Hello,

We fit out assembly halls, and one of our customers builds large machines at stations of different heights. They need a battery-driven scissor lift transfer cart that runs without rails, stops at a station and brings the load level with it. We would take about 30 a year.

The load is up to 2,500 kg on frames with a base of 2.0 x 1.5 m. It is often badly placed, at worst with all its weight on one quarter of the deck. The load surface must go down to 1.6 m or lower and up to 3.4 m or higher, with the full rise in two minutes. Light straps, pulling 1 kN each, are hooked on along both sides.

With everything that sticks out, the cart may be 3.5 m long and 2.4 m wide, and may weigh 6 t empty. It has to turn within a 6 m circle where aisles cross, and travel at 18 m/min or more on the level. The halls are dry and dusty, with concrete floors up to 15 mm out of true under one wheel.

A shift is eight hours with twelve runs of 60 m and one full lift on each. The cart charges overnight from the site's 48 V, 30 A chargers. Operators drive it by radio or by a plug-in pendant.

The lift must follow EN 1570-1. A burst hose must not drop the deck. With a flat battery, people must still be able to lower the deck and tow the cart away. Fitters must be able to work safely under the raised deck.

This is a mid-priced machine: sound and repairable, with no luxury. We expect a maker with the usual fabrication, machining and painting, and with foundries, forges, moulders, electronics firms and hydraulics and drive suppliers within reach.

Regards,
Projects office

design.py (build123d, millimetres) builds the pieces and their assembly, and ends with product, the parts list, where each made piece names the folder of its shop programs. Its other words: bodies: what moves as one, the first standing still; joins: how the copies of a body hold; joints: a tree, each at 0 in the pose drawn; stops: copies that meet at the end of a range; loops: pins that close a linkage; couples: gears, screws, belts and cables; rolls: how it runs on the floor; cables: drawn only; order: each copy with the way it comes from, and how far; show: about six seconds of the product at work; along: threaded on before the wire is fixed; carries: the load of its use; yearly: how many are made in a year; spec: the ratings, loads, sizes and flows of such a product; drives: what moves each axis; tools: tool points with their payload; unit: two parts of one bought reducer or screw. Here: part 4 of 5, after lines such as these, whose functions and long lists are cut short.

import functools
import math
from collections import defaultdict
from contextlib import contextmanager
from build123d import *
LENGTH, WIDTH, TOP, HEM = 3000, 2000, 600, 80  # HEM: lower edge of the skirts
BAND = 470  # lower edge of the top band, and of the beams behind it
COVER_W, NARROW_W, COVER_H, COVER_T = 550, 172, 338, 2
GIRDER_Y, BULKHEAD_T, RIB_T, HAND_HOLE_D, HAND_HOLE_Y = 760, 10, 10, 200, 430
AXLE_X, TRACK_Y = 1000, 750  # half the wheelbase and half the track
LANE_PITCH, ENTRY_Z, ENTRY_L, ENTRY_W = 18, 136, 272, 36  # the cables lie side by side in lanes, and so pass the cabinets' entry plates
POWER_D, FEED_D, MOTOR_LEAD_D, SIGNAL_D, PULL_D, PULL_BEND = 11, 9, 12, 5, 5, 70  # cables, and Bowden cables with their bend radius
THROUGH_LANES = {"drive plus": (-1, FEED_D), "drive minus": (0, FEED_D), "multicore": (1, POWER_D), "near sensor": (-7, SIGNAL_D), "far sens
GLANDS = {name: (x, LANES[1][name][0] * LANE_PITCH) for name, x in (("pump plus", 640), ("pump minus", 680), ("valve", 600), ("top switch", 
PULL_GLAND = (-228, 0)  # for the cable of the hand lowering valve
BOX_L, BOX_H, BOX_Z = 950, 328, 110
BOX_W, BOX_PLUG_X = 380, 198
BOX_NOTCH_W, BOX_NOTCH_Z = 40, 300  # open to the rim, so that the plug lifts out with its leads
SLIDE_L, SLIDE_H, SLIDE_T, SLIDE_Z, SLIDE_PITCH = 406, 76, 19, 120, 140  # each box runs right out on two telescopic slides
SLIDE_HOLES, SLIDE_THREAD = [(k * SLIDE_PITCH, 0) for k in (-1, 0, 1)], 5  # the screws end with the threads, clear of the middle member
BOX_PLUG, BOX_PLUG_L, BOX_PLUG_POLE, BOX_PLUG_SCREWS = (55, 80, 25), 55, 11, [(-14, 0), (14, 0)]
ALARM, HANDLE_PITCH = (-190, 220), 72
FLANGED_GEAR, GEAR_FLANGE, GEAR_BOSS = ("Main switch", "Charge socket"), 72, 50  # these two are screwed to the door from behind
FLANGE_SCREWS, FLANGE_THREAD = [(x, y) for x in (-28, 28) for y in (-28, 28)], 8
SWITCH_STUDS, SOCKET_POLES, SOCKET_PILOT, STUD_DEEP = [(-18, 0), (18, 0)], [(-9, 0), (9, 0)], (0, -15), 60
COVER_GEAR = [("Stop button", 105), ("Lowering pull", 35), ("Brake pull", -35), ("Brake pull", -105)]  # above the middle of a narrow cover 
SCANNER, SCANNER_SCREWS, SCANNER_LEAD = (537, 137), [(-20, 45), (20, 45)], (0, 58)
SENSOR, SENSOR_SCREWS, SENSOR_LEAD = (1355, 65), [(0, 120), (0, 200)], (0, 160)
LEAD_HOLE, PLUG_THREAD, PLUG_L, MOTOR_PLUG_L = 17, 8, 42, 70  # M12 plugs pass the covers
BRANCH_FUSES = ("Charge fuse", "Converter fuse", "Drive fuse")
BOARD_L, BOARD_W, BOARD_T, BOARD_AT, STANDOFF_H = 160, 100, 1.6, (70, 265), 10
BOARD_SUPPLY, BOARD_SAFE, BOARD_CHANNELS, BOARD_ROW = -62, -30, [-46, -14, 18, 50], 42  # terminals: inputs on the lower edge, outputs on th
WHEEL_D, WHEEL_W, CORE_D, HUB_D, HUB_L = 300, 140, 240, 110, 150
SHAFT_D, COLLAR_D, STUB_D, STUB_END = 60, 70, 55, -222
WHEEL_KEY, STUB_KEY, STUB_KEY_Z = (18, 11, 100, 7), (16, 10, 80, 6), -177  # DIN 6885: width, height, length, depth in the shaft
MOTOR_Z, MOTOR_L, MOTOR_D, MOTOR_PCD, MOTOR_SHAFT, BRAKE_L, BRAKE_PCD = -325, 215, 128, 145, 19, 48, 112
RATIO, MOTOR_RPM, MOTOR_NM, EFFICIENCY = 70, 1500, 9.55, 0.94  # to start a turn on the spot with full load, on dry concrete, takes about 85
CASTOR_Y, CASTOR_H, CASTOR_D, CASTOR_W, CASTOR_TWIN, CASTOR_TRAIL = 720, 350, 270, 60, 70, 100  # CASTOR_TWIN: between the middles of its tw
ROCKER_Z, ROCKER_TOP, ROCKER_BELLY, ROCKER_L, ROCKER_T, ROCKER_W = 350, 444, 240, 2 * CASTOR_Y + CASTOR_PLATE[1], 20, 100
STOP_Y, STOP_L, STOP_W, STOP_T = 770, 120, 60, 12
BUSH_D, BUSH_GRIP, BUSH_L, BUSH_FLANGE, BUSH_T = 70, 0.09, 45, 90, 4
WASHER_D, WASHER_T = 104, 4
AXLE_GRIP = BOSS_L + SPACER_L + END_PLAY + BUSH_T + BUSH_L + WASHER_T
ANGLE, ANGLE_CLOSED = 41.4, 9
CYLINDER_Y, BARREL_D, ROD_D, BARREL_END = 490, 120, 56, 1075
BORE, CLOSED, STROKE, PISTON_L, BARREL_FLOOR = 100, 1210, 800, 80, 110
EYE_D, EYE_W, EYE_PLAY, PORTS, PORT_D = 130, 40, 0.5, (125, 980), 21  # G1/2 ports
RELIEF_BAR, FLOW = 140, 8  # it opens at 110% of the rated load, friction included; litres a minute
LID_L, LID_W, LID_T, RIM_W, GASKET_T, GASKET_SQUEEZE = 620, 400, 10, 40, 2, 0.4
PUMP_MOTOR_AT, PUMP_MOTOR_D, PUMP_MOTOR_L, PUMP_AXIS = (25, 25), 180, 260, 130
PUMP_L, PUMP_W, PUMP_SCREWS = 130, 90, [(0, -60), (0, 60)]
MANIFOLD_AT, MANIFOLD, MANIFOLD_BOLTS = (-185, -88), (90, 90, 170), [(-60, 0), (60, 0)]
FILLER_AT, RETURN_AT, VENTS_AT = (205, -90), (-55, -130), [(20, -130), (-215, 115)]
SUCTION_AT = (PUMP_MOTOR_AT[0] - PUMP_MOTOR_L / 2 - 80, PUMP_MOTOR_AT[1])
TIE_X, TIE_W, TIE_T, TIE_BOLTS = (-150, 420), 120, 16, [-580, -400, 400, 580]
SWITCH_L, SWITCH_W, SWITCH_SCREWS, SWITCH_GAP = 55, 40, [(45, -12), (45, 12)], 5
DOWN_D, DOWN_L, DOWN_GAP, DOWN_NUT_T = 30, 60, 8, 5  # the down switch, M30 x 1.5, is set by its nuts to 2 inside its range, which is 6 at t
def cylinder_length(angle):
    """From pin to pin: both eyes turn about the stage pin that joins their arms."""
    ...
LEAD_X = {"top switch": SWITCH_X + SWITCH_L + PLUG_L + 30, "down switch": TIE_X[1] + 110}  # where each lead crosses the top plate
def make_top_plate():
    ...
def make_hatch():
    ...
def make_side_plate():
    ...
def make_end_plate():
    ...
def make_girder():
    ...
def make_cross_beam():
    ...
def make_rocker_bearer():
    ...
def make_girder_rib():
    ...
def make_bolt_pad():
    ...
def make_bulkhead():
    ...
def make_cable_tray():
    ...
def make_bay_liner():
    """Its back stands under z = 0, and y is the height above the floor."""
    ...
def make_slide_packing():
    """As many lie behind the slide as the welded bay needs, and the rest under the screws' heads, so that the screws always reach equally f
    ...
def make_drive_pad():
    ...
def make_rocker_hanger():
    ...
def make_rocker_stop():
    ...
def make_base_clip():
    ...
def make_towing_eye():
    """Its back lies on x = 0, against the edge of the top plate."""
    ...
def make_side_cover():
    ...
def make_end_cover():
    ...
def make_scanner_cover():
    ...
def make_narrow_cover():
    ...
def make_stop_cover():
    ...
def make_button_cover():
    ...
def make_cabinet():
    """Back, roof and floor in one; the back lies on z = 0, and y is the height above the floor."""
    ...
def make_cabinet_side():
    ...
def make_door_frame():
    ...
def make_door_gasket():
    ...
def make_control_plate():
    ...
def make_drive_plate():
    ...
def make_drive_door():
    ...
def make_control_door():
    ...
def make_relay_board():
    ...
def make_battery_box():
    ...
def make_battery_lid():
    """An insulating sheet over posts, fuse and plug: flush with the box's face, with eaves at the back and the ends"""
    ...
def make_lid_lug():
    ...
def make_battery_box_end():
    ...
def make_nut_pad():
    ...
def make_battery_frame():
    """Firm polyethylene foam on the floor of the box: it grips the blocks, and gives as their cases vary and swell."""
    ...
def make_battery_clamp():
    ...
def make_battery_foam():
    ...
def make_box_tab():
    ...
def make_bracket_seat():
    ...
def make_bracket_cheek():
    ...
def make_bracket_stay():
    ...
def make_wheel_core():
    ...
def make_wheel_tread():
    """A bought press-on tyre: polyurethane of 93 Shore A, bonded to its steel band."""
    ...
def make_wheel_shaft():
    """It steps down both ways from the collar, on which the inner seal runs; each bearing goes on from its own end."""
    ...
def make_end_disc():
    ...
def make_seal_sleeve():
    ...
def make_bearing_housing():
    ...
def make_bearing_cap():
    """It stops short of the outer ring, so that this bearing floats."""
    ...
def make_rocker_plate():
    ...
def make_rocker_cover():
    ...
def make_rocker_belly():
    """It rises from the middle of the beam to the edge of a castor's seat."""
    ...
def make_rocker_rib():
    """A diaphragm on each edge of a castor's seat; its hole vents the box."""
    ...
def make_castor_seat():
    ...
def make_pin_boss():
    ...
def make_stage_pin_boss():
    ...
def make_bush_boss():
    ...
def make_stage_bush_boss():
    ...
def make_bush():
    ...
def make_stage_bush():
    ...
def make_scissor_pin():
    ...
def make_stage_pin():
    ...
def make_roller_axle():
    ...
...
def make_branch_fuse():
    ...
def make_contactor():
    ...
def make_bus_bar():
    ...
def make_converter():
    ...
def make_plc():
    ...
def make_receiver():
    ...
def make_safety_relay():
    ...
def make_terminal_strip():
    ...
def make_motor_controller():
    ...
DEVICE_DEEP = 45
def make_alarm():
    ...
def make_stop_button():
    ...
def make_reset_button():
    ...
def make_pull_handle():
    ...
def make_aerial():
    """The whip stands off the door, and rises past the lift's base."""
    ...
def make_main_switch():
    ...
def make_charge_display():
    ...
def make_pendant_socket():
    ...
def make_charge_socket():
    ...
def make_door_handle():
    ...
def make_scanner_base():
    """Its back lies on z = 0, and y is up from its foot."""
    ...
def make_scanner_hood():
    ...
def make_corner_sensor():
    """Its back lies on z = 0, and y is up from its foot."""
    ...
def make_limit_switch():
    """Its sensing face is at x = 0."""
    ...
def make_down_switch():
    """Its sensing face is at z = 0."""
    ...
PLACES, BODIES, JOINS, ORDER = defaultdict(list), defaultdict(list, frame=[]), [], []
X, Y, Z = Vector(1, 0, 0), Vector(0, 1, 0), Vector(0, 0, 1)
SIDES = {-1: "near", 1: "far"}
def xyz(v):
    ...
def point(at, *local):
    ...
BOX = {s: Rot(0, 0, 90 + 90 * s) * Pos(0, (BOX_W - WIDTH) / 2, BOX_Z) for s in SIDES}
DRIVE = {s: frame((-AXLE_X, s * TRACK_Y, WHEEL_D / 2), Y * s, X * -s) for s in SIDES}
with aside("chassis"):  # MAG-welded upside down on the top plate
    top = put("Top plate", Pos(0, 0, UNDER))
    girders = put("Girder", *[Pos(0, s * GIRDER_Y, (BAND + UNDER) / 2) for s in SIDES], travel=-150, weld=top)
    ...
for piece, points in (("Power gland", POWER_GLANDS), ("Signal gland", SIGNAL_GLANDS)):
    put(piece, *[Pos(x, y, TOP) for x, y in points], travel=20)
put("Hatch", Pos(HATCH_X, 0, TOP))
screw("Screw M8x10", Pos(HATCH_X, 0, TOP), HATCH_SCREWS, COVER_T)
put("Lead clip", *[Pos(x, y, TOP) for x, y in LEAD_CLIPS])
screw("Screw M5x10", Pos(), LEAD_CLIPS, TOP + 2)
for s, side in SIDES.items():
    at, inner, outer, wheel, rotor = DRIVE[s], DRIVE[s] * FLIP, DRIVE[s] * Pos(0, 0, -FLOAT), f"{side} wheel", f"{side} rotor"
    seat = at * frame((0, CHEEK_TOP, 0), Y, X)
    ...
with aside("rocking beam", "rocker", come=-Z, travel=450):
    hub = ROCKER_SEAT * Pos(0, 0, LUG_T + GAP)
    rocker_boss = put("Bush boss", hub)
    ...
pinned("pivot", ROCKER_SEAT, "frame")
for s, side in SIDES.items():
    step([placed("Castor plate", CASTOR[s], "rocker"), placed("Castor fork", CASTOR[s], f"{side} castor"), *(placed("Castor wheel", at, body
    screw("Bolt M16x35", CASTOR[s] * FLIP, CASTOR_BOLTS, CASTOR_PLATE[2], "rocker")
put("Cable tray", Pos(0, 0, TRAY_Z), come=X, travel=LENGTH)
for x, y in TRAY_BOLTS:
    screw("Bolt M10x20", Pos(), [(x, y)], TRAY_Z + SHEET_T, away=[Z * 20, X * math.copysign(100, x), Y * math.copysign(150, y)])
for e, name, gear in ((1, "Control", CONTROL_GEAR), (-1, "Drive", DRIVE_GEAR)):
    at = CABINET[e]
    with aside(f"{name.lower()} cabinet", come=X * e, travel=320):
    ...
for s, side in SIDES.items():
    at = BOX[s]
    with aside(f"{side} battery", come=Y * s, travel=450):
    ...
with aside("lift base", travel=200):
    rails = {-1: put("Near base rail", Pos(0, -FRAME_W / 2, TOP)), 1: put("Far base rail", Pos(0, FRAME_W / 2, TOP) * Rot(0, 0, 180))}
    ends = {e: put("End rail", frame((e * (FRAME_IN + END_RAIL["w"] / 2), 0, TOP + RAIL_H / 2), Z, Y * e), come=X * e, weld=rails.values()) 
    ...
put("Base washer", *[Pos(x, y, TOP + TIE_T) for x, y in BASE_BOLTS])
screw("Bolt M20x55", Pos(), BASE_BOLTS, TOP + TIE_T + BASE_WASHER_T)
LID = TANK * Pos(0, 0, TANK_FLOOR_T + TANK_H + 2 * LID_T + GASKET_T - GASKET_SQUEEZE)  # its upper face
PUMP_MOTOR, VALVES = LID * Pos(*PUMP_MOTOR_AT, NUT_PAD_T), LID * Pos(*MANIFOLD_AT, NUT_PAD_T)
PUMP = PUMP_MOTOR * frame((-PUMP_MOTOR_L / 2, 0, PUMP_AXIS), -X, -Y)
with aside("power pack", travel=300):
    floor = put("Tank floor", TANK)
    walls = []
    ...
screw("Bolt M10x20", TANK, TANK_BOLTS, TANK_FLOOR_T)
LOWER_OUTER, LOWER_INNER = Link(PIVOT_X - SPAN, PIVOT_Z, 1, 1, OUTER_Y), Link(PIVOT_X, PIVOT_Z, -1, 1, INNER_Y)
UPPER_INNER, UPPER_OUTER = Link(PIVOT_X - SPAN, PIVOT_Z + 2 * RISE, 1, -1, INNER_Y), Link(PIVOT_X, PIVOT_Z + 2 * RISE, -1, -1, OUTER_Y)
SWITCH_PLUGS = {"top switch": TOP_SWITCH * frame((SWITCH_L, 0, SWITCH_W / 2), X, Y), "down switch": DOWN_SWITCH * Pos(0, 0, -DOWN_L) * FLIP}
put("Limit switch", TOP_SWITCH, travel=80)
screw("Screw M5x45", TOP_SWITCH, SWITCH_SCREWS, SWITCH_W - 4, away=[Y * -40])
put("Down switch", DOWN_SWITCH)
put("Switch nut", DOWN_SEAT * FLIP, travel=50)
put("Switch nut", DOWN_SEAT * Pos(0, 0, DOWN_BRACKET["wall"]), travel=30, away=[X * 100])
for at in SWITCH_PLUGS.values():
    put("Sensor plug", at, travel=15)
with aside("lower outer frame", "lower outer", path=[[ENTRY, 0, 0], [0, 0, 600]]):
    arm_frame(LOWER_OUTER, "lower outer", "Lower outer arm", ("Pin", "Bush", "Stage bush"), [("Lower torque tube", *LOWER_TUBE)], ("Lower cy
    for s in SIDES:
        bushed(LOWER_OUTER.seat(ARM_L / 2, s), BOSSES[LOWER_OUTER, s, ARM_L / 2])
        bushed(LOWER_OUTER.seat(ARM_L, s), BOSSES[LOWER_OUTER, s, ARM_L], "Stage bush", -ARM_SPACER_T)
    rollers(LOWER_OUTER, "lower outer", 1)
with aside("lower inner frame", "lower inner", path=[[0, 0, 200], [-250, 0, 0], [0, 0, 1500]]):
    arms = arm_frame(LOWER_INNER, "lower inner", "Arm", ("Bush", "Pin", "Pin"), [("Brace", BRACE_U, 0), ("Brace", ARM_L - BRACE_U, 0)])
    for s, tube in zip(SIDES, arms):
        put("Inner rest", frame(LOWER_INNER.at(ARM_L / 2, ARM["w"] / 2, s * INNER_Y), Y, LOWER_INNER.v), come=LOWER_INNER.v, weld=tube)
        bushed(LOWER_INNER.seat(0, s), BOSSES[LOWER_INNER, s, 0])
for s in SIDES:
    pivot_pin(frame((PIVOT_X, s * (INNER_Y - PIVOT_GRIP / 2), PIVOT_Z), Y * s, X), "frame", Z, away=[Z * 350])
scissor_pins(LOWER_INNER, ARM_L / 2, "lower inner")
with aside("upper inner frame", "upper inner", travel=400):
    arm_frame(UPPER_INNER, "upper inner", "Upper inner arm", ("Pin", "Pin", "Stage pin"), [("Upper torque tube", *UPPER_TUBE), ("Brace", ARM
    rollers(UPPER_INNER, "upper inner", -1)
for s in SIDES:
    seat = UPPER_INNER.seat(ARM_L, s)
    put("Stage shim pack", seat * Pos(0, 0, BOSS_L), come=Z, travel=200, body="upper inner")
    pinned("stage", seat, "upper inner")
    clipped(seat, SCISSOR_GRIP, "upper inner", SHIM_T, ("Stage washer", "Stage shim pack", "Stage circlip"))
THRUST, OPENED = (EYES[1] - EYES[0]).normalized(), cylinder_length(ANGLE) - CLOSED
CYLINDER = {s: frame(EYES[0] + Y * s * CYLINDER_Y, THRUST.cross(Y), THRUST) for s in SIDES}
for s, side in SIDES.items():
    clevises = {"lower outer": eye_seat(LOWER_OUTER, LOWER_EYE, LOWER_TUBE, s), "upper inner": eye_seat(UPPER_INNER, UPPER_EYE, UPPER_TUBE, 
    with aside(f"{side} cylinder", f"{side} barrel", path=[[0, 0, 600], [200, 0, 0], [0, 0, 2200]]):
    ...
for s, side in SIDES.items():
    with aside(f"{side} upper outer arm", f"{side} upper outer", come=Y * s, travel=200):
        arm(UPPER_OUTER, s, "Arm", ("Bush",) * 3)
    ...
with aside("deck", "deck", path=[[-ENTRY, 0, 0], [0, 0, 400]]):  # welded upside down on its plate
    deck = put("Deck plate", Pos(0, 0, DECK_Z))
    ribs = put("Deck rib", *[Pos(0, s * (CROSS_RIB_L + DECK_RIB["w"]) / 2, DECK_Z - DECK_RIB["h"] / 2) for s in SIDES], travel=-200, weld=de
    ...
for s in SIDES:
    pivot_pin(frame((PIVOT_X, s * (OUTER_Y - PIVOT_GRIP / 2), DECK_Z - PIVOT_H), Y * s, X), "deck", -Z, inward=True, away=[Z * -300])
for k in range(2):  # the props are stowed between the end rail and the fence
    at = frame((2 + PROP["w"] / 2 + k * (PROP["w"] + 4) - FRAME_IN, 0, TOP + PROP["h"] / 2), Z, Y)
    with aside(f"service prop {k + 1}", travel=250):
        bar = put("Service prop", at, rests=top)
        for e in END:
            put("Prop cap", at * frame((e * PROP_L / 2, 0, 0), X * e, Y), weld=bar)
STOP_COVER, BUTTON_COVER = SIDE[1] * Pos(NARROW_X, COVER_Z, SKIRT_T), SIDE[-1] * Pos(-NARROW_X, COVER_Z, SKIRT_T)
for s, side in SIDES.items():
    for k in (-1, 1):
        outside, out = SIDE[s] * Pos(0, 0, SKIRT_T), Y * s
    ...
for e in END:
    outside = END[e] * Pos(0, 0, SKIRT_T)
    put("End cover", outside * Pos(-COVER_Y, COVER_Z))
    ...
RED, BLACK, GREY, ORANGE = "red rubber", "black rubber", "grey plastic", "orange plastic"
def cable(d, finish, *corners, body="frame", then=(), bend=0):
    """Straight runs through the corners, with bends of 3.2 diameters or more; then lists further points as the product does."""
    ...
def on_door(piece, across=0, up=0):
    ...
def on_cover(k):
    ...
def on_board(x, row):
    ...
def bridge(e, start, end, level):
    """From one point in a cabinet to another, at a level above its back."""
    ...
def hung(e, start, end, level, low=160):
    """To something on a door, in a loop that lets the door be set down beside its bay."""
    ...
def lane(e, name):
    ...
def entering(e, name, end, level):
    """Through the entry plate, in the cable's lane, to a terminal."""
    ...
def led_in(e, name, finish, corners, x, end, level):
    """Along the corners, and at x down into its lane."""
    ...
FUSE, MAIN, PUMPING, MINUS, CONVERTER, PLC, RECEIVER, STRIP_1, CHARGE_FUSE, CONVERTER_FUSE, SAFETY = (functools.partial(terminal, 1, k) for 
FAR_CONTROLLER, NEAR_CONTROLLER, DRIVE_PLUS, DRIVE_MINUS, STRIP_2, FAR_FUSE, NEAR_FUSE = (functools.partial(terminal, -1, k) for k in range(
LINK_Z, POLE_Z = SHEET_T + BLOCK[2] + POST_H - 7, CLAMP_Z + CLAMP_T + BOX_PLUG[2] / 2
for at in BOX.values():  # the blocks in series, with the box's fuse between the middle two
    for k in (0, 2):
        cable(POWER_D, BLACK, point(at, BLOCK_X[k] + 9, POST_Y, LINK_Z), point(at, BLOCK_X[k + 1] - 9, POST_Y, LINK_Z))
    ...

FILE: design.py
def from_box(s, k, low):
    """From pole k of the plug, with a loop that lets the box be drawn right out."""
    pole, x, back = BOX_PLUG_X + k * BOX_PLUG_POLE, BOX_PLUG_X + k * 6, BOX_W / 2
    tail = BOX_PLUG[1] / 2 + BOX_PLUG_L
    loop = [(back - 25, BOX_NOTCH_Z), (back + 290, BOX_NOTCH_Z), (back + 290, 175), (back + 80, 175), (back + 80, low - BOX_Z)]
    return [point(BOX[s], *p) for p in ((pole, tail, POLE_Z), (pole, tail + 15, POLE_Z), *((x, y, z) for y, z in loop))]


near, far = from_box(-1, -1, 205), from_box(1, 1, 205)  # the boxes in series: from the near one's minus to the far one's plus
cable(POWER_D, BLACK, *near, (near[-1].X, 0, near[-1].Z), (far[-1].X, 0, far[-1].Z), *far[::-1])
for s, k, name, finish, end, level in ((-1, 1, "battery plus", RED, FUSE(0), 118), (1, -1, "battery minus", BLACK, MINUS(3), 210)):
    *corners, low = from_box(s, k, 175)
    led_in(1, name, finish, [*corners, low, (low.X, lane(1, name), low.Z)], low.X + 150, end, level)
for start, stud, *loop in ((FUSE(1), SWITCH_STUDS[1], 178, 140), (MAIN(0), SWITCH_STUDS[0], 182)):
    cable(POWER_D, RED, *hung(1, start, on_door("Main switch", *stud), *loop))
cable(POWER_D, RED, *bridge(1, MAIN(1), PUMPING(1), 174))
for name, finish, stud, end, level in (("pump plus", RED, PUMP_STUDS[0], PUMPING(0), 218), ("pump minus", BLACK, PUMP_STUDS[1], MINUS(2), 152)):
    start, (x, y) = point(PUMP_MOTOR, *stud), GLANDS[name]
    led_in(1, name, finish, [start, start + X * 60, (x - 110, y, start.Z), (x, y, start.Z)], x, end, level)
for name, finish, start, end, levels in (("drive plus", RED, MAIN(1), DRIVE_PLUS(3), (154, 152)), ("drive minus", BLACK, MINUS(1), DRIVE_MINUS(0), (208, 94)), ("multicore", GREY, STRIP_1(0), STRIP_2(2), (108, 136))):
    cable(THROUGH_LANES[name][1], finish, *entering(1, name, start, levels[0])[::-1], *entering(-1, name, end, levels[1]))

for (s, side), controller, fuse, k in zip(SIDES.items(), (NEAR_CONTROLLER, FAR_CONTROLLER), (NEAR_FUSE, FAR_FUSE), (0, 1)):
    cable(FEED_D, RED, *bridge(-1, DRIVE_PLUS(1 - k), fuse(0), 154))
    cable(FEED_D, RED, *bridge(-1, fuse(1), controller(0), 160))
    cable(FEED_D, BLACK, *bridge(-1, DRIVE_MINUS(3 - k), controller(1), 134))
    cable(SIGNAL_D, GREY, *bridge(-1, STRIP_2(11 - 5 * k), controller(4 - k), 164))
    for name, finish, high, x, end, level in (("motor", ORANGE, 400, -1150, controller(2), 194), ("hall", GREY, 360, -1120, controller(3 + k), 216), ("brake", BLACK, 330, -1090, STRIP_2(5 - 5 * k), 86)):
        start = point(DRIVE[s], 0, MOTOR_BOX_TOP - PLUG_THREAD, MOTOR_SOCKETS[name][1])
        led_in(-1, f"{side} {name}", finish, [start, (start.X, start.Y, high), (x, start.Y, high), (x, lane(-1, f"{side} {name}"), high)], x, end, level)
    side_on = Vector(-AXLE_X, s * (TRACK_Y + MOTOR_END - 30), WHEEL_D / 2) - X * MOTOR_D / 2  # the brake's own lead, to the terminal box
    box = point(DRIVE[s], s * MOTOR_BOX[0] / 2, MOTOR_BOX_TOP - 20, MOTOR_BOX[1] + 15)
    cable(SIGNAL_D, BLACK, side_on, side_on - X * 20, (side_on.X - 20, box.Y, box.Z), box)
    start, x = point(DRIVE[s], *RELEASE_SWITCH_AT) - X * RELEASE_SWITCH[0] / 2, -1055  # the release lever's switch, into the safety chain
    led_in(-1, f"{side} release", GREY, [start, (x, start.Y, start.Z), (x, lane(-1, f"{side} release"), start.Z)], x, STRIP_2(10 - 3 * k), 186)
    start, pull = point(DRIVE[s], *RELEASE_AT), on_cover(3 - k)
    cable(PULL_D, BLACK, start, (start.X, s * 70, start.Z), (pull.X, s * 70, pull.Z), pull, bend=PULL_BEND)
cable(SIGNAL_D, GREY, *hung(-1, STRIP_2(8), on_door("Alarm"), 170))
cable(SIGNAL_D, GREY, *hung(-1, STRIP_2(9) - X * 3, on_door("Stop button"), 207))
start, pull = point(VALVES, *HAND_VALVE), on_cover(1)
cable(PULL_D, BLACK, start, (*PULL_GLAND, start.Z), (*PULL_GLAND, pull.Z), (-380, HAND_HOLE_Y, pull.Z), (pull.X, HAND_HOLE_Y, pull.Z), pull, bend=PULL_BEND)

SLACK_Z = 110  # the sensors' leads hang in loops, so that a cover can be drawn off and unplugged
for e, *sensors, scanner in ((1, (STRIP_1(4), 162), (STRIP_1(5), 158), (STRIP_1(3), 148)), (-1, (STRIP_2(1), 106), (STRIP_2(4), 78), (STRIP_2(3), 118))):
    for (s, side), sensor in zip(SIDES.items(), sensors):
        x, y, z = e * SENSOR[0], WIDTH / 2 + COVER_T - PLUG_L, SENSOR[1] + SENSOR_LEAD[1]
        slack = [(x, s * a, b) for a, b in ((y + PLUG_L + PLUG_THREAD, z), (y - 40, z), (y - 40, SLACK_Z), (y - 110, SLACK_Z), (y - 110, z), (420, z))]
        led_in(e, f"{side} sensor", BLACK, [*slack, (e * 1180, s * 420, z), (e * 1180, lane(e, f"{side} sensor"), z)], e * 1180, *sensor)
    x, y, z = LENGTH / 2 + COVER_T - PLUG_L, e * SCANNER[0], SCANNER[1] + SCANNER_LEAD[1]
    slack = [(e * a, y, b) for a, b in ((x + PLUG_L + PLUG_THREAD, z), (x - 40, z), (x - 40, SLACK_Z), (1290, SLACK_Z), (1290, z))]
    led_in(e, "scanner", BLACK, [*slack, (e * 1290, e * 395, z), (e * 1168, e * 395, z), (e * 1168, lane(e, "scanner"), z)], e * 1168, *scanner)


def down_gland(name, corners, end, level):
    """From the top plate through its gland, and along the tray to a terminal."""
    (x, y), high = GLANDS[name], TOP + 55
    led_in(1, name, BLACK, [*corners, (x, corners[-1][1], high), (x, y, high)], x, end, level)


FLOOR_Z = TOP + SIGNAL_D / 2 + 0.5
plug = point(VALVES, VALVE_AT[0] + 50, VALVE_AT[1], MANIFOLD[2] + 60)
down_gland("valve", [plug, plug + X * 20, (plug.X + 20, -150, plug.Z), (plug.X + 20, -150, FLOOR_Z + TIE_T), (510, -150, FLOOR_Z + TIE_T)], on_board(BOARD_CHANNELS[2], 1), 124)
tail, x = point(SWITCH_PLUGS["top switch"], 0, 0, -PLUG_THREAD), LEAD_X["top switch"]
down_gland("top switch", [tail, (x, tail.Y, tail.Z), (x, tail.Y, FLOOR_Z + 12), (x, 905, FLOOR_Z + 12), (x, 880, FLOOR_Z), (x, 440, FLOOR_Z), (x, 400, FLOOR_Z + TIE_T), (x, 360, FLOOR_Z + TIE_T), (550, 360, FLOOR_Z + TIE_T)], STRIP_1(1), 152)
tail, x = point(SWITCH_PLUGS["down switch"], 0, 0, -PLUG_THREAD), LEAD_X["down switch"]
down_gland("down switch", [tail, (tail.X, tail.Y, FLOOR_Z + TIE_T), (tail.X + 70, tail.Y, FLOOR_Z + TIE_T), (x, tail.Y, FLOOR_Z), (x, 420, FLOOR_Z), (590, 420, FLOOR_Z)], STRIP_1(2), 156)
button = on_cover(0)
led_in(1, "stop button", GREY, [button, (button.X, lane(1, "stop button"), button.Z), (-620, lane(1, "stop button"), button.Z)], -620, SAFETY(2), 176)
button = point(BUTTON_COVER, 0, COVER_GEAR[0][1], COVER_T - DEVICE_DEEP)
led_in(-1, "near stop", GREY, [button, (button.X, -200, button.Z), (-760, lane(-1, "near stop"), button.Z)], -760, STRIP_2(9) + X * 3, 226)

for start, end, level in (  # the control cabinet's own wiring
        (MAIN(0), CONVERTER_FUSE(1), 164), (CONVERTER_FUSE(0), CONVERTER(0), 88), (MINUS(0), CONVERTER(1), 134), (CONVERTER(2), on_board(BOARD_SUPPLY, -1), 102), (CONVERTER(3), STRIP_1(7), 166),
        *((PLC(k), on_board(BOARD_CHANNELS[k], -1), level) for k, level in enumerate((108, 130, 134, 94))),
        (on_board(BOARD_CHANNELS[0], 1), STRIP_1(6), 102), (on_board(BOARD_CHANNELS[1], 1), PUMPING(2), 128), (on_board(BOARD_CHANNELS[3], 1), STRIP_1(8), 172),
        (PLC(5), STRIP_1(9), 94), (PLC(6), RECEIVER(0), 106),
        (STRIP_1(11), SAFETY(9), 176), (RECEIVER(1), SAFETY(8), 156), (SAFETY(6), MAIN(2), 144), (PLC(7), SAFETY(7), 132), (SAFETY(5), on_board(BOARD_SAFE, -1), 134)):
    cable(SIGNAL_D, GREY, *bridge(1, start, end, level))
cable(7, RED, *bridge(1, FUSE(1), CHARGE_FUSE(1), 98))
cable(SIGNAL_D, GREY, *bridge(1, on_door("Charge socket", *SOCKET_POLES[0]), on_door("Charge display"), 206))
for d, finish, start, end, level in (
        (SIGNAL_D, GREY, SAFETY(1), on_door("Stop button"), 136), (SIGNAL_D, GREY, SAFETY(3), on_door("Reset button"), 116), (SIGNAL_D, GREY, STRIP_1(10), on_door("Alarm"), 200),
        (SIGNAL_D, GREY, PLC(4), on_door("Pendant socket", -4), 190), (SIGNAL_D, GREY, SAFETY(4), on_door("Pendant socket", 4), 182), (SIGNAL_D, BLACK, RECEIVER(2), on_door("Aerial"), 196),
        (SIGNAL_D, GREY, SAFETY(0), on_door("Charge socket", *SOCKET_PILOT), 126), (7, RED, CHARGE_FUSE(0), on_door("Charge socket", *SOCKET_POLES[1]), 142),
        (7, BLACK, MINUS(0), on_door("Charge socket", *SOCKET_POLES[0]), 168)):
    cable(d, finish, *hung(1, start, end, level))

HOSE_D, VENT_HOSE_D = 16, 8
cable(19, BLACK, point(LID, *SUCTION_AT, 25), point(PUMP, 0, -PUMP_W / 2 - 5, 80))
outlet, feed = point(PUMP, 0, PUMP_W / 2 + 5, 80), point(VALVES, *FEED_AT, MANIFOLD[2] + 10)
cable(HOSE_D, BLACK, outlet, outlet + Z * 70, feed + Z * 70, feed)
back = point(VALVES, *TANK_PORT)
cable(HOSE_D, BLACK, back, back + X * 8, then=[["frame", xyz(point(LID, *RETURN_AT, 25)), [0, 0, -1]]])
DROOP_Z = TOP + 115  # the hoses hang in loops that pay out as the cylinders' feet run back
for (s, side), port, vent, droop in zip(SIDES.items(), LIFT_PORTS, VENTS_AT, ((-20, -290), (-95, 385))):
    at, barrel = CYLINDER[s], f"{side} barrel"
    start = point(VALVES, *port)
    cable(HOSE_D, BLACK, point(at, PORTS[0], 0, PORT_TOP + 40), point(at, PORTS[0], 0, PORT_TOP + 50), body=barrel,
          then=[[barrel, xyz(point(at, PORTS[0], -s * 70, PORT_TOP + 105)), [0, -s, 0]], ["frame", [-222, s * 245, DROOP_Z], [0, -s, 0]], ["frame", xyz(start - X * 40), [1, 0, 0]], ["frame", xyz(start), [1, 0, 0]]])
    start, high = point(LID, *vent, 20), PORT_TOP + 50
    cable(VENT_HOSE_D, BLACK, *[point(at, *p) for p in ((PORTS[1], 0, PORT_TOP + 16), (PORTS[1], 0, high), (PORTS[1] - 200, 0, BARREL_D / 2 + 10), (PORTS[0] + 330, 0, high - 10), (PORTS[0] + 120, 0, high), (PORTS[0] + 120, -s * 60, high))],
          body=barrel, then=[["frame", [*droop, DROOP_Z], [1, 0, 0]], ["frame", xyz(start + Vector(0, s * 60, 70)), [0, -s, 0]], ["frame", xyz(start), [0, 0, -1]]])


def copies(piece, shape):
    return [place * shape for place in PLACES[piece]]


if __name__ == "__main__":
    assembly = Compound(children=[
        *copies("Top plate", make_top_plate()),  # Top plate
        *copies("Girder", make_girder()),  # Girder
        *copies("Cross beam", make_cross_beam()),  # Cross beam
        *copies("Rocker bearer", make_rocker_bearer()),  # Rocker bearer
        *copies("Bolt pad", make_bolt_pad()),  # Bolt pad
        *copies("Girder rib", make_girder_rib()),  # Girder rib
        *copies("Drive pad", make_drive_pad()),  # Drive pad
        *copies("Rocker stop", make_rocker_stop()),  # Rocker stop
        *copies("Side plate", make_side_plate()),  # Side plate
        *copies("Base clip", make_base_clip()),  # Base clip
        *copies("Towing eye", make_towing_eye()),  # Towing eye
        *copies("Rocker hanger", make_rocker_hanger()),  # Rocker hanger
        *copies("Bulkhead", make_bulkhead()),  # Bulkhead
        *copies("Nut pad", make_nut_pad()),  # Nut pad
        *copies("Bay liner", make_bay_liner()),  # Bay liner
        *copies("End plate", make_end_plate()),  # End plate
        *copies("Power gland", make_power_gland()),  # Power gland
        *copies("Signal gland", make_signal_gland()),  # Signal gland
        *copies("Hatch", make_hatch()),  # Hatch
        *copies("Screw M8x10", make_button_screw(8, 10)),  # Screw M8x10
        *copies("Lead clip", make_lead_clip()),  # Lead clip
        *copies("Screw M5x10", make_button_screw(5, 10)),  # Screw M5x10
        *copies("Bracket seat", make_bracket_seat()),  # Bracket seat
        *copies("Bracket cheek", make_bracket_cheek()),  # Bracket cheek
        *copies("Bracket stay", make_bracket_stay()),  # Bracket stay
        *copies("Wheel core", make_wheel_core()),  # Wheel core
        *copies("Wheel tread", make_wheel_tread()),  # Wheel tread
        *copies("Wheel shaft", make_wheel_shaft()),  # Wheel shaft
        *copies("Bearing inner ring", make_bearing_inner_ring()),  # Bearing inner ring
        *copies("Bearing outer ring", make_bearing_outer_ring()),  # Bearing outer ring
        *copies("Bearing housing", make_bearing_housing()),  # Bearing housing
        *copies("Shaft seal", make_shaft_seal()),  # Shaft seal
        *copies("Seal sleeve", make_seal_sleeve()),  # Seal sleeve
        *copies("End disc", make_end_disc()),  # End disc
        *copies("Wheel key", make_key(*WHEEL_KEY)),  # Wheel key
        *copies("Reducer key", make_key(*STUB_KEY)),  # Reducer key
        *copies("Circlip", make_circlip()),  # Circlip
        *copies("Bearing cap", make_bearing_cap()),  # Bearing cap
        *copies("Screw M12x55", make_cap_screw(12, 55)),  # Screw M12x55
        *copies("Grease nipple", make_grease_nipple()),  # Grease nipple
        *copies("Reducer case", make_reducer_case()),  # Reducer case
        *copies("Reducer output", make_reducer_output()),  # Reducer output
        *copies("Reducer input", make_reducer_input()),  # Reducer input
        *copies("Motor stator", make_motor_stator()),  # Motor stator
        *copies("Motor rotor", make_motor_rotor()),  # Motor rotor
        *copies("Screw M8x25", make_cap_screw(8, 25)),  # Screw M8x25
        *copies("Brake body", make_brake_body()),  # Brake body
        *copies("Brake disc", make_brake_disc()),  # Brake disc
        *copies("Screw M6x60", make_cap_screw(6, 60)),  # Screw M6x60
        *copies("Motor plug", make_motor_plug()),  # Motor plug
        *copies("Sensor plug", make_sensor_plug()),  # Sensor plug
        *copies("Bolt M16x40", make_hex_bolt(16, 40)),  # Bolt M16x40
        *copies("Bush boss", make_bush_boss()),  # Bush boss
        *copies("Rocker plate", make_rocker_plate()),  # Rocker plate
        *copies("Castor seat", make_castor_seat()),  # Castor seat
        *copies("Rocker rib", make_rocker_rib()),  # Rocker rib
        *copies("Rocker belly", make_rocker_belly()),  # Rocker belly
        *copies("Rocker cover", make_rocker_cover()),  # Rocker cover
        *copies("Bush", make_bush()),  # Bush
        *copies("Pivot pin", make_pivot_pin()),  # Pivot pin
        *copies("Keeper", make_keeper()),  # Keeper
        *copies("Screw M8x20", make_cap_screw(8, 20)),  # Screw M8x20
        *copies("Castor plate", make_castor_plate()),  # Castor plate
        *copies("Castor fork", make_castor_fork()),  # Castor fork
        *copies("Castor wheel", make_castor_wheel()),  # Castor wheel
        *copies("Bolt M16x35", make_hex_bolt(16, 35)),  # Bolt M16x35
        *copies("Cable tray", make_cable_tray()),  # Cable tray
        *copies("Bolt M10x20", make_hex_bolt(10, 20)),  # Bolt M10x20
        *copies("Cabinet", make_cabinet()),  # Cabinet
        *copies("Cabinet side", make_cabinet_side()),  # Cabinet side
        *copies("Door frame", make_door_frame()),  # Door frame
        *copies("Door gasket", make_door_gasket()),  # Door gasket
        *copies("Control entry", make_control_entry()),  # Control entry
        *copies("Drive entry", make_drive_entry()),  # Drive entry
        *copies("Panel spacer", make_panel_spacer()),  # Panel spacer
        *copies("Control plate", make_control_plate()),  # Control plate
        *copies("Main fuse", make_main_fuse()),  # Main fuse
        *copies("Contactor", make_contactor()),  # Contactor
        *copies("Bus bar", make_bus_bar()),  # Bus bar
        *copies("Converter", make_converter()),  # Converter
        *copies("PLC", make_plc()),  # PLC
        *copies("Receiver", make_receiver()),  # Receiver
        *copies("Terminal strip", make_terminal_strip()),  # Terminal strip
        *copies("Charge fuse", make_branch_fuse()),  # Charge fuse
        *copies("Converter fuse", make_branch_fuse()),  # Converter fuse
        *copies("Safety relay", make_safety_relay()),  # Safety relay
        *copies("Standoff", make_standoff()),  # Standoff
        *copies("Relay board", make_relay_board()),  # Relay board
        *copies("Screw M3x6", make_button_screw(3, 6)),  # Screw M3x6
        *copies("Screw M8x30", make_cap_screw(8, 30)),  # Screw M8x30
        *copies("Control door", make_control_door()),  # Control door
        *copies("Door handle", make_door_handle()),  # Door handle
        *copies("Screw M5x8", make_button_screw(5, 8)),  # Screw M5x8
        *copies("Alarm", make_alarm()),  # Alarm
        *copies("Panel nut", make_panel_nut()),  # Panel nut
        *copies("Stop button", make_stop_button()),  # Stop button
        *copies("Main switch", make_main_switch()),  # Main switch
        *copies("Reset button", make_reset_button()),  # Reset button
        *copies("Charge display", make_charge_display()),  # Charge display
        *copies("Pendant socket", make_pendant_socket()),  # Pendant socket
        *copies("Aerial", make_aerial()),  # Aerial
        *copies("Charge socket", make_charge_socket()),  # Charge socket
        *copies("Screw M5x12", make_button_screw(5, 12)),  # Screw M5x12
        *copies("Drive plate", make_drive_plate()),  # Drive plate
        *copies("Motor controller", make_motor_controller()),  # Motor controller
        *copies("Drive fuse", make_branch_fuse()),  # Drive fuse
        *copies("Drive door", make_drive_door()),  # Drive door
        *copies("Battery box", make_battery_box()),  # Battery box
        *copies("Battery frame", make_battery_frame()),  # Battery frame
        *copies("Battery box end", make_battery_box_end()),  # Battery box end
        *copies("Lid lug", make_lid_lug()),  # Lid lug
        *copies("Edge strip", make_edge_strip()),  # Edge strip
        *copies("Slide runner", make_slide_runner()),  # Slide runner
        *copies("Slide rail", make_slide_rail()),  # Slide rail
        *copies("Screw M6x8", make_button_screw(6, 8)),  # Screw M6x8
        *copies("Slide packing", make_slide_packing()),  # Slide packing
        *copies("Screw M6x25", make_cap_screw(6, 25)),  # Screw M6x25
        *copies("Battery block", make_battery_block()),  # Battery block
        *copies("Battery clamp", make_battery_clamp()),  # Battery clamp
        *copies("Battery foam", make_battery_foam()),  # Battery foam
        *copies("Bolt M10x25", make_hex_bolt(10, 25)),  # Bolt M10x25
        *copies("Battery fuse", make_main_fuse()),  # Battery fuse
        *copies("Battery socket", make_battery_socket()),  # Battery socket
        *copies("Screw M5x35", make_cap_screw(5, 35)),  # Screw M5x35
        *copies("Battery plug", make_battery_plug()),  # Battery plug
        *copies("Battery lid", make_battery_lid()),  # Battery lid
        *copies("Lid washer", make_lid_washer()),  # Lid washer
        *copies("Screw M8x16", make_button_screw(8, 16)),  # Screw M8x16
        *copies("Box tab", make_box_tab()),  # Box tab
        *copies("Bolt M8x12", make_hex_bolt(8, 12)),  # Bolt M8x12
        *copies("Near base rail", make_near_base_rail()),  # Near base rail
        *copies("Far base rail", make_far_base_rail()),  # Far base rail
        *copies("End rail", make_end_rail()),  # End rail
        *copies("Base tie", make_base_tie()),  # Base tie
        *copies("Base foot", make_base_foot()),  # Base foot
        *copies("Prop fence", make_prop_fence()),  # Prop fence
        *copies("Prop pocket", make_prop_pocket()),  # Prop pocket
        *copies("Switch bracket", make_switch_bracket()),  # Switch bracket
        *copies("Wear strip", make_wear_strip()),  # Wear strip
        *copies("Pivot lug", make_pivot_lug()),  # Pivot lug
        *copies("Gusset", make_gusset()),  # Gusset
        *copies("Guard rail", make_guard_rail()),  # Guard rail
        *copies("Guard cap", make_guard_cap()),  # Guard cap
        *copies("Guard stub", make_guard_stub()),  # Guard stub
        *copies("Inner rest", make_inner_rest()),  # Inner rest
        *copies("Lifting eye", make_lifting_eye()),  # Lifting eye
        *copies("Bolt M8x20", make_hex_bolt(8, 20)),  # Bolt M8x20
        *copies("Base washer", make_base_washer()),  # Base washer
        *copies("Bolt M20x55", make_hex_bolt(20, 55)),  # Bolt M20x55
        *copies("Tank floor", make_tank_floor()),  # Tank floor
        *copies("Tank wall", make_tank_wall()),  # Tank wall
        *copies("Tank front", make_tank_front()),  # Tank front
        *copies("Tank boss", make_tank_boss()),  # Tank boss
        *copies("Drain plug", make_drain_plug()),  # Drain plug
        *copies("Sight glass", make_sight_glass()),  # Sight glass
        *copies("Tank rim", make_tank_rim()),  # Tank rim
        *copies("Tank gasket", make_tank_gasket()),  # Tank gasket
        *copies("Tank lid", make_tank_lid()),  # Tank lid

        *copies("Suction strainer", make_suction_strainer()),  # Suction strainer
        *copies("Vent fitting", make_vent_fitting()),  # Vent fitting
        *copies("Return pipe", make_return_pipe()),  # Return pipe
        *copies("Filler cap", make_filler_cap()),  # Filler cap
        *copies("Manifold", make_manifold()),  # Manifold
        *copies("Pump motor", make_pump_motor()),  # Pump motor
        *copies("Gear pump", make_gear_pump()),  # Gear pump
        *copies("Limit switch", make_limit_switch()),  # Limit switch
        *copies("Screw M5x45", make_cap_screw(5, 45)),  # Screw M5x45
        *copies("Down switch", make_down_switch()),  # Down switch
        *copies("Switch nut", make_switch_nut()),  # Switch nut
        *copies("Lower outer arm", make_lower_outer_arm()),  # Lower outer arm
        *copies("Shoe plate", make_shoe_plate()),  # Shoe plate
        *copies("Shoe cheek", make_shoe_cheek()),  # Shoe cheek
        *copies("Arm cap", make_arm_cap()),  # Arm cap
        *copies("Pin boss", make_pin_boss()),  # Pin boss
        *copies("Lower torque tube", make_lower_torque_tube()),  # Lower torque tube
        *copies("Lower cylinder lug", make_lower_cylinder_lug()),  # Lower cylinder lug
        *copies("Roller axle", make_roller_axle()),  # Roller axle
        *copies("Grease plug", make_grease_plug()),  # Grease plug
        *copies("Roller spacer", make_roller_spacer()),  # Roller spacer
        *copies("Roller", make_roller()),  # Roller
        *copies("Thrust washer", make_thrust_washer()),  # Thrust washer
        *copies("Arm", make_arm()),  # Arm
        *copies("Brace", make_brace()),  # Brace
        *copies("Shim pack", make_shim_pack()),  # Shim pack
        *copies("Arm spacer", make_arm_spacer()),  # Arm spacer
        *copies("Scissor pin", make_scissor_pin()),  # Scissor pin
        *copies("Stage bush boss", make_stage_bush_boss()),  # Stage bush boss
        *copies("Stage bush", make_stage_bush()),  # Stage bush
        *copies("Stage pin boss", make_stage_pin_boss()),  # Stage pin boss
        *copies("Stage pin", make_stage_pin()),  # Stage pin
        *copies("Stage washer", make_stage_washer()),  # Stage washer
        *copies("Stage shim pack", make_stage_shim_pack()),  # Stage shim pack
        *copies("Stage circlip", make_stage_circlip()),  # Stage circlip
        *copies("Upper inner arm", make_upper_inner_arm()),  # Upper inner arm
        *copies("Upper torque tube", make_upper_torque_tube()),  # Upper torque tube
        *copies("Upper cylinder lug", make_upper_cylinder_lug()),  # Upper cylinder lug
        *copies("Cylinder barrel", make_cylinder_barrel()),  # Cylinder barrel
        *copies("Cylinder rod", make_cylinder_rod()),  # Cylinder rod
        *copies("Eye ball", make_eye_ball()),  # Eye ball
        *copies("Eye spacer", make_eye_spacer()),  # Eye spacer
        *copies("Burst valve", make_burst_valve()),  # Burst valve
        *copies("Vent adaptor", make_vent_adaptor()),  # Vent adaptor
        *copies("Cylinder pin", make_cylinder_pin()),  # Cylinder pin
        *copies("Deck plate", make_deck_plate()),  # Deck plate
        *copies("Deck rib", make_deck_rib()),  # Deck rib
        *copies("Deck track", make_deck_track()),  # Deck track
        *copies("Far deck track", make_far_deck_track()),  # Far deck track
        *copies("Track shim", make_track_shim()),  # Track shim
        *copies("Cross rib", make_cross_rib()),  # Cross rib
        *copies("Near deck rim", make_near_deck_rim()),  # Near deck rim
        *copies("Far deck rim", make_far_deck_rim()),  # Far deck rim
        *copies("Deck peg", make_deck_peg()),  # Deck peg
        *copies("Deck mat", make_deck_mat()),  # Deck mat
        *copies("Service prop", make_service_prop()),  # Service prop
        *copies("Prop cap", make_prop_cap()),  # Prop cap
        *copies("Side cover", make_side_cover()),  # Side cover
        *copies("Corner sensor", make_corner_sensor()),  # Corner sensor
        *copies("Narrow cover", make_narrow_cover()),  # Narrow cover
        *copies("Stop cover", make_stop_cover()),  # Stop cover
        *copies("Button cover", make_button_cover()),  # Button cover
        *copies("Lowering pull", make_pull_handle()),  # Lowering pull
        *copies("Brake pull", make_pull_handle()),  # Brake pull
        *copies("End cover", make_end_cover()),  # End cover
        *copies("Scanner cover", make_scanner_cover()),  # Scanner cover
        *copies("Scanner base", make_scanner_base()),  # Scanner base
        *copies("Scanner hood", make_scanner_hood()),  # Scanner hood
    ])

YELLOW, LIFT_GREY, LIGHT_GREY, DARK_GREY = "#f7b500 paint", "#8fa0a8 paint", "#c6cad1 paint", "#5c666f paint"
S235, S355, C45, DC01 = "mild steel S235", "structural steel S355", "steel C45", "steel DC01"


def made(material, finish, *names, **more):
    return {name: {"folder": name.lower().replace(" ", "_"), "material": material, "finish": finish, **more} for name in names}


def bought(name, material, finish, grams, *threads, **more):
    return {"bought": name, "material": material, "finish": finish, "grams": grams, **({"threads": [t for some in threads for t in some]} if threads else {}), **more}


def thread(d, pitch, z0, z1, points=((0, 0),), male=False):
    return [{"male": male, "d": d, "pitch": pitch, "from": [x, y, z0], "to": [x, y, z1]} for x, y in points]


def socket_thread(d, at, way):
    """The socket of an M12 or M32 plug, from its mouth inward."""
    return [{"male": False, "d": d, "pitch": 1 if d == 12 else 1.5, "from": xyz(at), "to": xyz(Vector(at) + way * (PLUG_THREAD + 1))}]


def hinge(name, on, moves, at, axis, **more):
    return {"name": name, "type": "hinge", "on": on, "moves": moves, "at": xyz(at), "axis": xyz(axis), **more}


def loop(first, second, at, **more):
    return {"between": [first, second], "at": xyz(at), "axis": [0, 1, 0], **more}


REDUCER = f"planetary reducer 140, {RATIO}:1, keyed hollow output {STUB_D}, 900 N m, 1400 to start, 1800 in an emergency stop"
MOTOR = f"brushless DC motor 130 frame, 48 V 1.5 kW, {MOTOR_RPM} rpm, Hall sensors, with sockets"
BRAKE = "spring-applied brake 16 N m, 24 V 30 W, bore 19, with hand release lever and its monitoring switch, 2 NC and 1 NO"
BEARING = "spherical roller bearing 22212 E, 60 x 110 x 28"
CASTOR_UNIT = f"heavy twin-wheel swivel castor, top plate 240 x 260, two polyurethane wheels {CASTOR_D} x {CASTOR_W}, trail {CASTOR_TRAIL}, 3500 kg"
SLIDE = f"heavy telescopic slide {SLIDE_H} x {SLIDE_T}, {SLIDE_L} long, full extension with stop, 270 kg a pair"
RAM = f"hydraulic cylinder {BORE}/{ROD_D} x {STROKE}, eye ends with spherical plain bearings GE60ES, 210 bar"
CONNECTOR = "battery connector, socket and plug, two poles 175 A, keyed"
SCANNER_UNIT = "laser scanner 24 V 4 W, 270 degrees, 4 m"
NECK, FLANGE = thread(22, 1.5, -0.5, -14, male=True), thread(5, 0.8, 0, -FLANGE_THREAD, FLANGE_SCREWS)
PISTON_AREA = math.pi * BORE**2 / 4
LIFT = [cylinder_length(ANGLE_CLOSED) - cylinder_length(ANGLE), STROKE - OPENED]  # from the rests to the end of the stroke
ROCK = math.degrees(math.acos((ROCKER_TOP - ROCKER_Z) / math.hypot(STOP_Y + STOP_W / 2, BAND - STOP_T - ROCKER_Z)) - math.atan2(STOP_Y + STOP_W / 2, BAND - STOP_T - ROCKER_Z))
LOWER_ROLLER, UPPER_ROLLER = ({s: point(link.seat(0, s, way), 0, 0, AXLE_GRIP - WASHER_T - BUSH_L / 2) for s in SIDES} for link, way in ((LOWER_OUTER, 1), (UPPER_INNER, -1)))
WHEEL_NM, PAYLOAD = round(MOTOR_NM * RATIO * EFFICIENCY), 2500

product = {
    "name": "Scissor lift transfer cart",
    "yearly": 30,
    "pieces": {
        **made(S235, YELLOW, "Top plate", "Side plate", "End plate", "Girder", "Cross beam", "Rocker bearer", "Girder rib", "Bolt pad", "Bulkhead", "Bay liner", "Drive pad", "Rocker hanger", "Rocker stop", "Base clip", "Towing eye"),
        **made(DC01, YELLOW, "Hatch"),
        **made(DC01, LIGHT_GREY, "Side cover", "End cover", "Scanner cover", "Narrow cover", "Stop cover", "Button cover"),
        **made(DC01, DARK_GREY, "Cabinet", "Cabinet side", "Drive door", "Control door", "Battery box", "Battery box end"),
        **made(S235, DARK_GREY, "Door frame", "Nut pad", "Lid lug", "Battery clamp", "Bracket seat", "Bracket cheek", "Bracket stay", "Bearing cap"),
        **made(S235, "zinc steel", "Control plate", "Drive plate", "Box tab", "Keeper", "Roller spacer", "Arm spacer", "Eye spacer", "Slide packing"),
        **made(S355, "zinc steel", "End disc", "Base washer"),
        **made("galvanised steel DX51D", "zinc steel", "Cable tray"),
        **made("ABS V0", "black plastic", "Battery lid"),
        **made("FR4", "green plastic", "Relay board"),
        **made("cast steel", DARK_GREY, "Wheel core"),
        **made("ductile iron", DARK_GREY, "Bearing housing"),
        **made(C45, "bright steel", "Wheel shaft", "Seal sleeve", "Roller"),
        **made("alloy steel 42CrMo4", LIFT_GREY, "Scissor pin", "Stage pin", "Roller axle", "Pivot pin", "Cylinder pin"),
        **made("phosphor bronze", "bronze", "Bush", "Stage bush"),
        **made(S355, DARK_GREY, "Rocker plate", "Rocker cover", "Rocker belly", "Rocker rib", "Castor seat"),
        **made(S355, LIFT_GREY, "Arm", "Lower outer arm", "Upper inner arm", "Arm cap", "Shoe plate", "Shoe cheek", "Pin boss", "Bush boss", "Thrust washer", "Brace", "Lower torque tube", "Upper torque tube",
               "Stage pin boss", "Stage bush boss", "Stage washer", "Lower cylinder lug", "Upper cylinder lug", "Pivot lug", "Lifting eye", "Wear strip"),
        **made(S235, LIFT_GREY, "Near base rail", "Far base rail", "End rail", "Guard rail", "Guard stub", "Guard cap", "Base tie", "Base foot", "Prop fence", "Service prop", "Prop cap", "Prop pocket", "Inner rest", "Gusset",
               "Switch bracket", "Deck plate", "Deck peg", "Near deck rim", "Far deck rim", "Deck track", "Far deck track", "Track shim", "Deck rib", "Cross rib"),
        **made("rubber NR", "black rubber", "Deck mat"),
        **made(S235, "black paint", "Tank floor", "Tank wall", "Tank front", "Tank boss", "Tank rim", "Tank lid"),
        **made("rubber NBR", "black rubber", "Tank gasket"),
        **made("foam", "black rubber", "Battery frame", "Battery foam", "Door gasket"),
        # Screws and bolts are class 8.8 or better and set with thread lock; fittings are set with pipe sealant.
        **{f"Bolt M{d}x{length}": {"bought": f"ISO4017 M{d}x{length}"} for d, length in ((8, 12), (8, 20), (10, 20), (10, 25), (16, 35), (16, 40), (20, 55))},
        **{f"Screw M{d}x{length}": {"bought": f"ISO4762 M{d}x{length}"} for d, length in ((5, 35), (5, 45), (6, 25), (6, 60), (8, 20), (8, 25), (8, 30), (12, 55))},
        **{f"Screw M{d}x{length}": {"bought": f"ISO7380 M{d}x{length}"} for d, length in ((3, 6), (5, 8), (5, 10), (5, 12), (6, 8), (8, 10), (8, 16))},
        "Standoff": bought("brass board pillar M3, 10 high, male and female", "brass", "brass", 2, thread(3, 0.5, 0, -6, male=True), thread(3, 0.5, STANDOFF_H, STANDOFF_H - 7)),
        "Lid washer": bought("large washer ISO7093 M8, 24 x 2, zinc steel", "steel", "zinc steel", 6),
        "Panel spacer": bought("steel spacer sleeve 8.4 x 16 x 12", "steel", "zinc steel", 14),
        "Panel nut": bought("thin panel nut M22x1.5, hexagon 27", "brass", "zinc steel", 10, thread(22, 1.5, 5, 0)),
        "Switch nut": bought("thin sensor nut M30x1.5, hexagon 36", "brass", "zinc steel", 18, thread(DOWN_D, 1.5, DOWN_NUT_T, 0)),
        "Shim pack": bought("shim rings DIN 988 60 x 75, five of 1 mm and one of 0.5", "steel", "bright steel", 68),
        "Stage shim pack": bought("shim rings DIN 988 90 x 110, five of 1 mm and one of 0.5", "steel", "bright steel", 134),
        "Stage circlip": bought("shaft circlip DIN 471 90 x 3, groove 86.5 x 3.15", "spring steel", "zinc steel", 45, flexible=True),
        "Circlip": bought("shaft circlip DIN 471 60 x 2, groove 57 x 2.15", "spring steel", "zinc steel", 13, flexible=True),
        "Grease nipple": bought("cone-headed grease nipple M10x1, drilled through", "zinc steel", "zinc steel", 6, thread(10, 1, -5.5, 0, male=True)),
        "Wheel key": bought("parallel key DIN6885 A 18 x 11 x 100, steel C45", C45, "bright steel", 149),
        "Reducer key": bought("parallel key DIN6885 A 16 x 10 x 80, steel C45", C45, "bright steel", 96),
        "Edge strip": bought("rubber edge strip for 3 mm sheet, cut 120 long", "rubber", "black rubber", 5, flexible=True),
        **dict.fromkeys(("Control entry", "Drive entry"), bought(f"membrane cable entry plate IP65 for a cut-out {ENTRY_L} x {ENTRY_W}, 3 mm panel", "TPE", "black rubber", 90, flexible=True)),
        "Sensor plug": bought("moulded plug M12x1, keyed, IP67, 4 A", "TPU", "black plastic", 12, thread(12, 1, 0, -PLUG_THREAD, male=True)),
        "Motor plug": bought("power plug M32x1.5, three poles 80 A, keyed, IP67", "zinc", "zinc steel", 190, thread(32, 1.5, 0, -PLUG_THREAD, male=True)),
        "Power gland": bought("brass cord grip M20x1.5 for 8 to 13 mm cable", "brass", "zinc steel", 40, thread(20, 1.5, 0, -10, male=True)),
        "Signal gland": bought("brass cord grip M12x1.5 for 3 to 6.5 mm cable", "brass", "zinc steel", 15, thread(12, 1.5, 0, -8, male=True)),
        "Lead clip": bought("screwed cable clip for 5 mm cable", "PA6", "black plastic", 1),
        "Grease plug": bought("socket pipe plug M10x1, 8 long", "steel", "zinc steel", 4, thread(10, 1, 0, -8, male=True)),
        "Shaft seal": bought("rotary shaft seal 70 x 90 x 10, type A, nbr", "rubber", "black rubber", 50),
        "Wheel tread": bought(f"press-on tyre {WHEEL_D} x {WHEEL_W} x {CORE_D}, cast polyurethane 93 Shore A on a steel band, 3300 kg", "polyurethane on steel", "#8a2f1c plastic", 9500),
        "Bearing inner ring": bought(BEARING, "bearing steel 100Cr6", "bright steel", 700),
        "Bearing outer ring": bought(BEARING, "bearing steel 100Cr6", "bright steel", 450),
        "Reducer case": bought(REDUCER, "cast iron", "#2b5c8a paint", 13000, thread(8, 1.25, MOTOR_Z, MOTOR_Z + 16, MOTOR_HOLES)),
        "Reducer output": bought(REDUCER, "steel", "bright steel", 5500),
        "Reducer input": bought(REDUCER, "steel", "bright steel", 1400),
        "Motor stator": bought(MOTOR, "aluminium", "black paint", 9000, thread(6, 1, MOTOR_END, MOTOR_END + 14, BRAKE_HOLES),
                               *[socket_thread(d, (0, MOTOR_BOX_TOP, z), -Y) for d, z in MOTOR_SOCKETS.values()]),
        "Motor rotor": bought(MOTOR, "steel", "bright steel", 4200),
        "Brake body": bought(BRAKE, "steel", "zinc steel", 2550),
        "Brake disc": bought(BRAKE, "steel hub, aluminium disc with linings", "black linings", 255),
        "Castor plate": bought(CASTOR_UNIT, "steel", "zinc steel", 11000),
        "Castor fork": bought(CASTOR_UNIT, "steel", "zinc steel", 14000),
        "Castor wheel": bought(CASTOR_UNIT, "polyurethane on cast iron", "#8a2f1c plastic", 12000),
        "Slide rail": bought(SLIDE, "steel", "zinc steel", 1710, thread(6, 1, SLIDE_T, SLIDE_T - SLIDE_THREAD, SLIDE_HOLES)),
        "Slide runner": bought(SLIDE, "steel", "zinc steel", 1030, thread(6, 1, 0, SLIDE_THREAD, SLIDE_HOLES)),
        "Cylinder barrel": bought(RAM, "steel", "#8f9092 paint", 36000, thread(PORT_D, 1.814, PORT_TOP, PORT_TOP - 16, [(x, 0) for x in PORTS])),
        "Cylinder rod": bought(RAM, "steel, hard chromed", "chrome", 26000),
        "Eye ball": bought(RAM, "bearing steel 100Cr6", "blackened steel", 560),
        "Burst valve": bought("hose burst valve G1/2, shuts at 7 L/min, 350 bar", "steel", "zinc steel", 160, thread(PORT_D, 1.814, 0, -14, male=True)),
        "Vent adaptor": bought("straight hose adaptor G1/2 to 8 mm", "steel", "zinc steel", 60, thread(PORT_D, 1.814, 0, -14, male=True)),
        "Vent fitting": bought("short hose tail M12x1.5 for 8 mm vent hose", "brass", "brass", 25, thread(12, 1.5, 0, -8, male=True)),
        "Suction strainer": bought("suction strainer 125 um, 25 L/min, M22x1.5 tank fitting", "stainless steel 304", "bright steel", 300, thread(22, 1.5, LID_T + 2, 0, male=True)),
        "Return pipe": bought("tank return fitting M22x1.5 with a 150 mm drop pipe", "steel", "zinc steel", 240, thread(22, 1.5, 0, -LID_T, male=True)),
        "Drain plug": bought("magnetic drain plug DIN 908 M16x1.5, with its seal", "steel", "zinc steel", 25, thread(16, 1.5, 0, -12, male=True)),
        "Sight glass": bought("oil sight glass M16x1.5, with its seal", "aluminium", "aluminium", 9, thread(16, 1.5, 0, -8, male=True)),
        "Filler cap": bought("filler breather M22x1.5, 10 um", "PA6", "black plastic", 90, thread(22, 1.5, 0, -LID_T, male=True)),
        "Pump motor": bought("DC pump motor 48 V 3 kW 80 A, 2500 rpm, foot mounted", "steel", "black paint", 27000,
                             [{"male": False, "d": 8, "pitch": 1.25, "from": [-PUMP_MOTOR_L / 2, 0, PUMP_AXIS + z], "to": [20 - PUMP_MOTOR_L / 2, 0, PUMP_AXIS + z]} for _, z in PUMP_SCREWS]),
        "Gear pump": bought("hydraulic gear pump 3.4 cm3, 8 L/min, 250 bar", "aluminium", "black paint", 3200),
        "Manifold": bought(f"lift valve manifold G3/8: relief {RELIEF_BAR} bar, check, flow control, 24 V 20 W lowering valve, hand lowering valve, gauge", "aluminium", "black paint", 5200),
        "Battery block": bought("lead-acid traction battery 6 V 180 Ah", "PP", "dark grey plastic", 31000),
        "Battery socket": bought(CONNECTOR, "PC", "grey plastic", 190),
        "Battery plug": bought(CONNECTOR, "PC", "grey plastic", 170),
        "Main fuse": bought("fuse holder with ANL fuse 160 A 80 V", "PA6", "black plastic", 160),
        "Battery fuse": bought("fuse holder with ANL fuse 200 A 80 V", "PA6", "black plastic", 160),
        **{name: bought(f"fuse holder with MIDI fuse {amps} A 70 V", "PA6", "black plastic", 45) for name, amps in zip(BRANCH_FUSES, (50, 30, 80))},
        "Contactor": bought("DC contactor 48 V 200 A, coil 24 V 10 W with suppressor, mirror contact", "PA6", "black plastic", 650),
        "Bus bar": bought("bus bar, four M8 studs, 250 A", "PA6", "black plastic", 220),
        "Converter": bought("DC-DC converter 48 V to 24 V, 240 W, fused", "aluminium", "aluminium", 520),
        "PLC": bought("compact PLC 24 V 5 W, 24 inputs, 8 relay outputs, CAN", "PC-ABS V0", "light grey plastic", 380),
        "Receiver": bought("radio remote receiver 24 V 2 W, 8 channels, two stop relays, coaxial aerial socket", "ABS", "orange plastic", 240),
        "Aerial": bought("whip aerial 433 MHz on an angled foot, with coaxial lead, 22 mm mount", "TPU", "black plastic", 110, NECK),
        "Safety relay": bought("safety relay 24 V 3 W, two channels, monitored reset, three force-guided contacts 6 A and a signal contact", "PA6", "yellow plastic", 320),
        "Terminal strip": bought("terminal strip, 12 four-tier terminals 2.5 mm2", "PA6", "grey plastic", 150),
        "Motor controller": bought("brushless motor controller 48 V, 40 A rated, 80 A peak, Hall inputs, CAN", "aluminium", "aluminium", 1500),
        "Alarm": bought("sound and light alarm 24 V 3 W, 76 mm dome, 22 mm mount", "PC", "#a3122c plastic", 110, NECK),
        "Stop button": bought("emergency stop button 22 mm, 40 mm head, twist release, 2 NC", "PA6", "red plastic", 60, NECK),
        "Reset button": bought("push button 22 mm, IP65, 1 NO", "PA6", "blue plastic", 35, NECK),
        "Lowering pull": bought("Bowden pull with T-handle, spring return, 22 mm mount", "PA6", "red plastic", 90, NECK),
        "Brake pull": bought("Bowden pull with T-handle, turn to lock, 22 mm mount", "PA6", "black plastic", 90, NECK),
        "Main switch": bought(f"battery isolator switch 48 V 200 A, {GEAR_FLANGE} square, two M10 studs, four M5 inserts", "PA6", "red plastic", 290, FLANGE),
        "Charge display": bought("battery charge display 48 V, fused lead, 22 mm mount", "ABS", "black plastic", 50, NECK),
        "Pendant socket": bought("circular connector, 12 poles 5 A, keyed, with cap, 22 mm mount", "zinc", "zinc steel", 35, NECK),
        "Charge socket": bought(f"charging socket, 2 poles 48 V 40 A and 2 NC pilot contacts, keyed, with cap, flange {GEAR_FLANGE} square with four M5 inserts", "PA6", "black plastic", 220, FLANGE),
        "Door handle": bought("bow handle, 72 between M5 threads", "zinc", "chrome", 90, thread(5, 0.8, 0, 12, [(0, -HANDLE_PITCH / 2), (0, HANDLE_PITCH / 2)])),
        "Scanner base": bought(SCANNER_UNIT, "aluminium", "#2f7fc1 paint", 190, thread(5, 0.8, 0, 8, SCANNER_SCREWS), socket_thread(12, (*SCANNER_LEAD, 0), Z)),
        "Scanner hood": bought(SCANNER_UNIT, "PC", "#0b1430 plastic", 60),
        "Corner sensor": bought("ultrasonic obstacle sensor 24 V 1 W, 0.3 to 3 m, upright housing", "ABS", "black plastic", 420, thread(5, 0.8, 0, 12, SENSOR_SCREWS), socket_thread(12, (*SENSOR_LEAD, 0), Z)),
        "Limit switch": bought("inductive limit switch 40 x 40, 24 V, 15 mm range, NC", "PBT-GF30", "orange plastic", 130, socket_thread(12, (SWITCH_L, 0, SWITCH_W / 2), -X)),
        "Down switch": bought("inductive switch M30x1.5, flush, 24 V, 10 mm range", "brass", "zinc steel", 130, thread(DOWN_D, 1.5, 0, -DOWN_L, male=True), socket_thread(12, (0, 0, -DOWN_L), Z)),
    },
    "bodies": BODIES,
    "joins": JOINS,
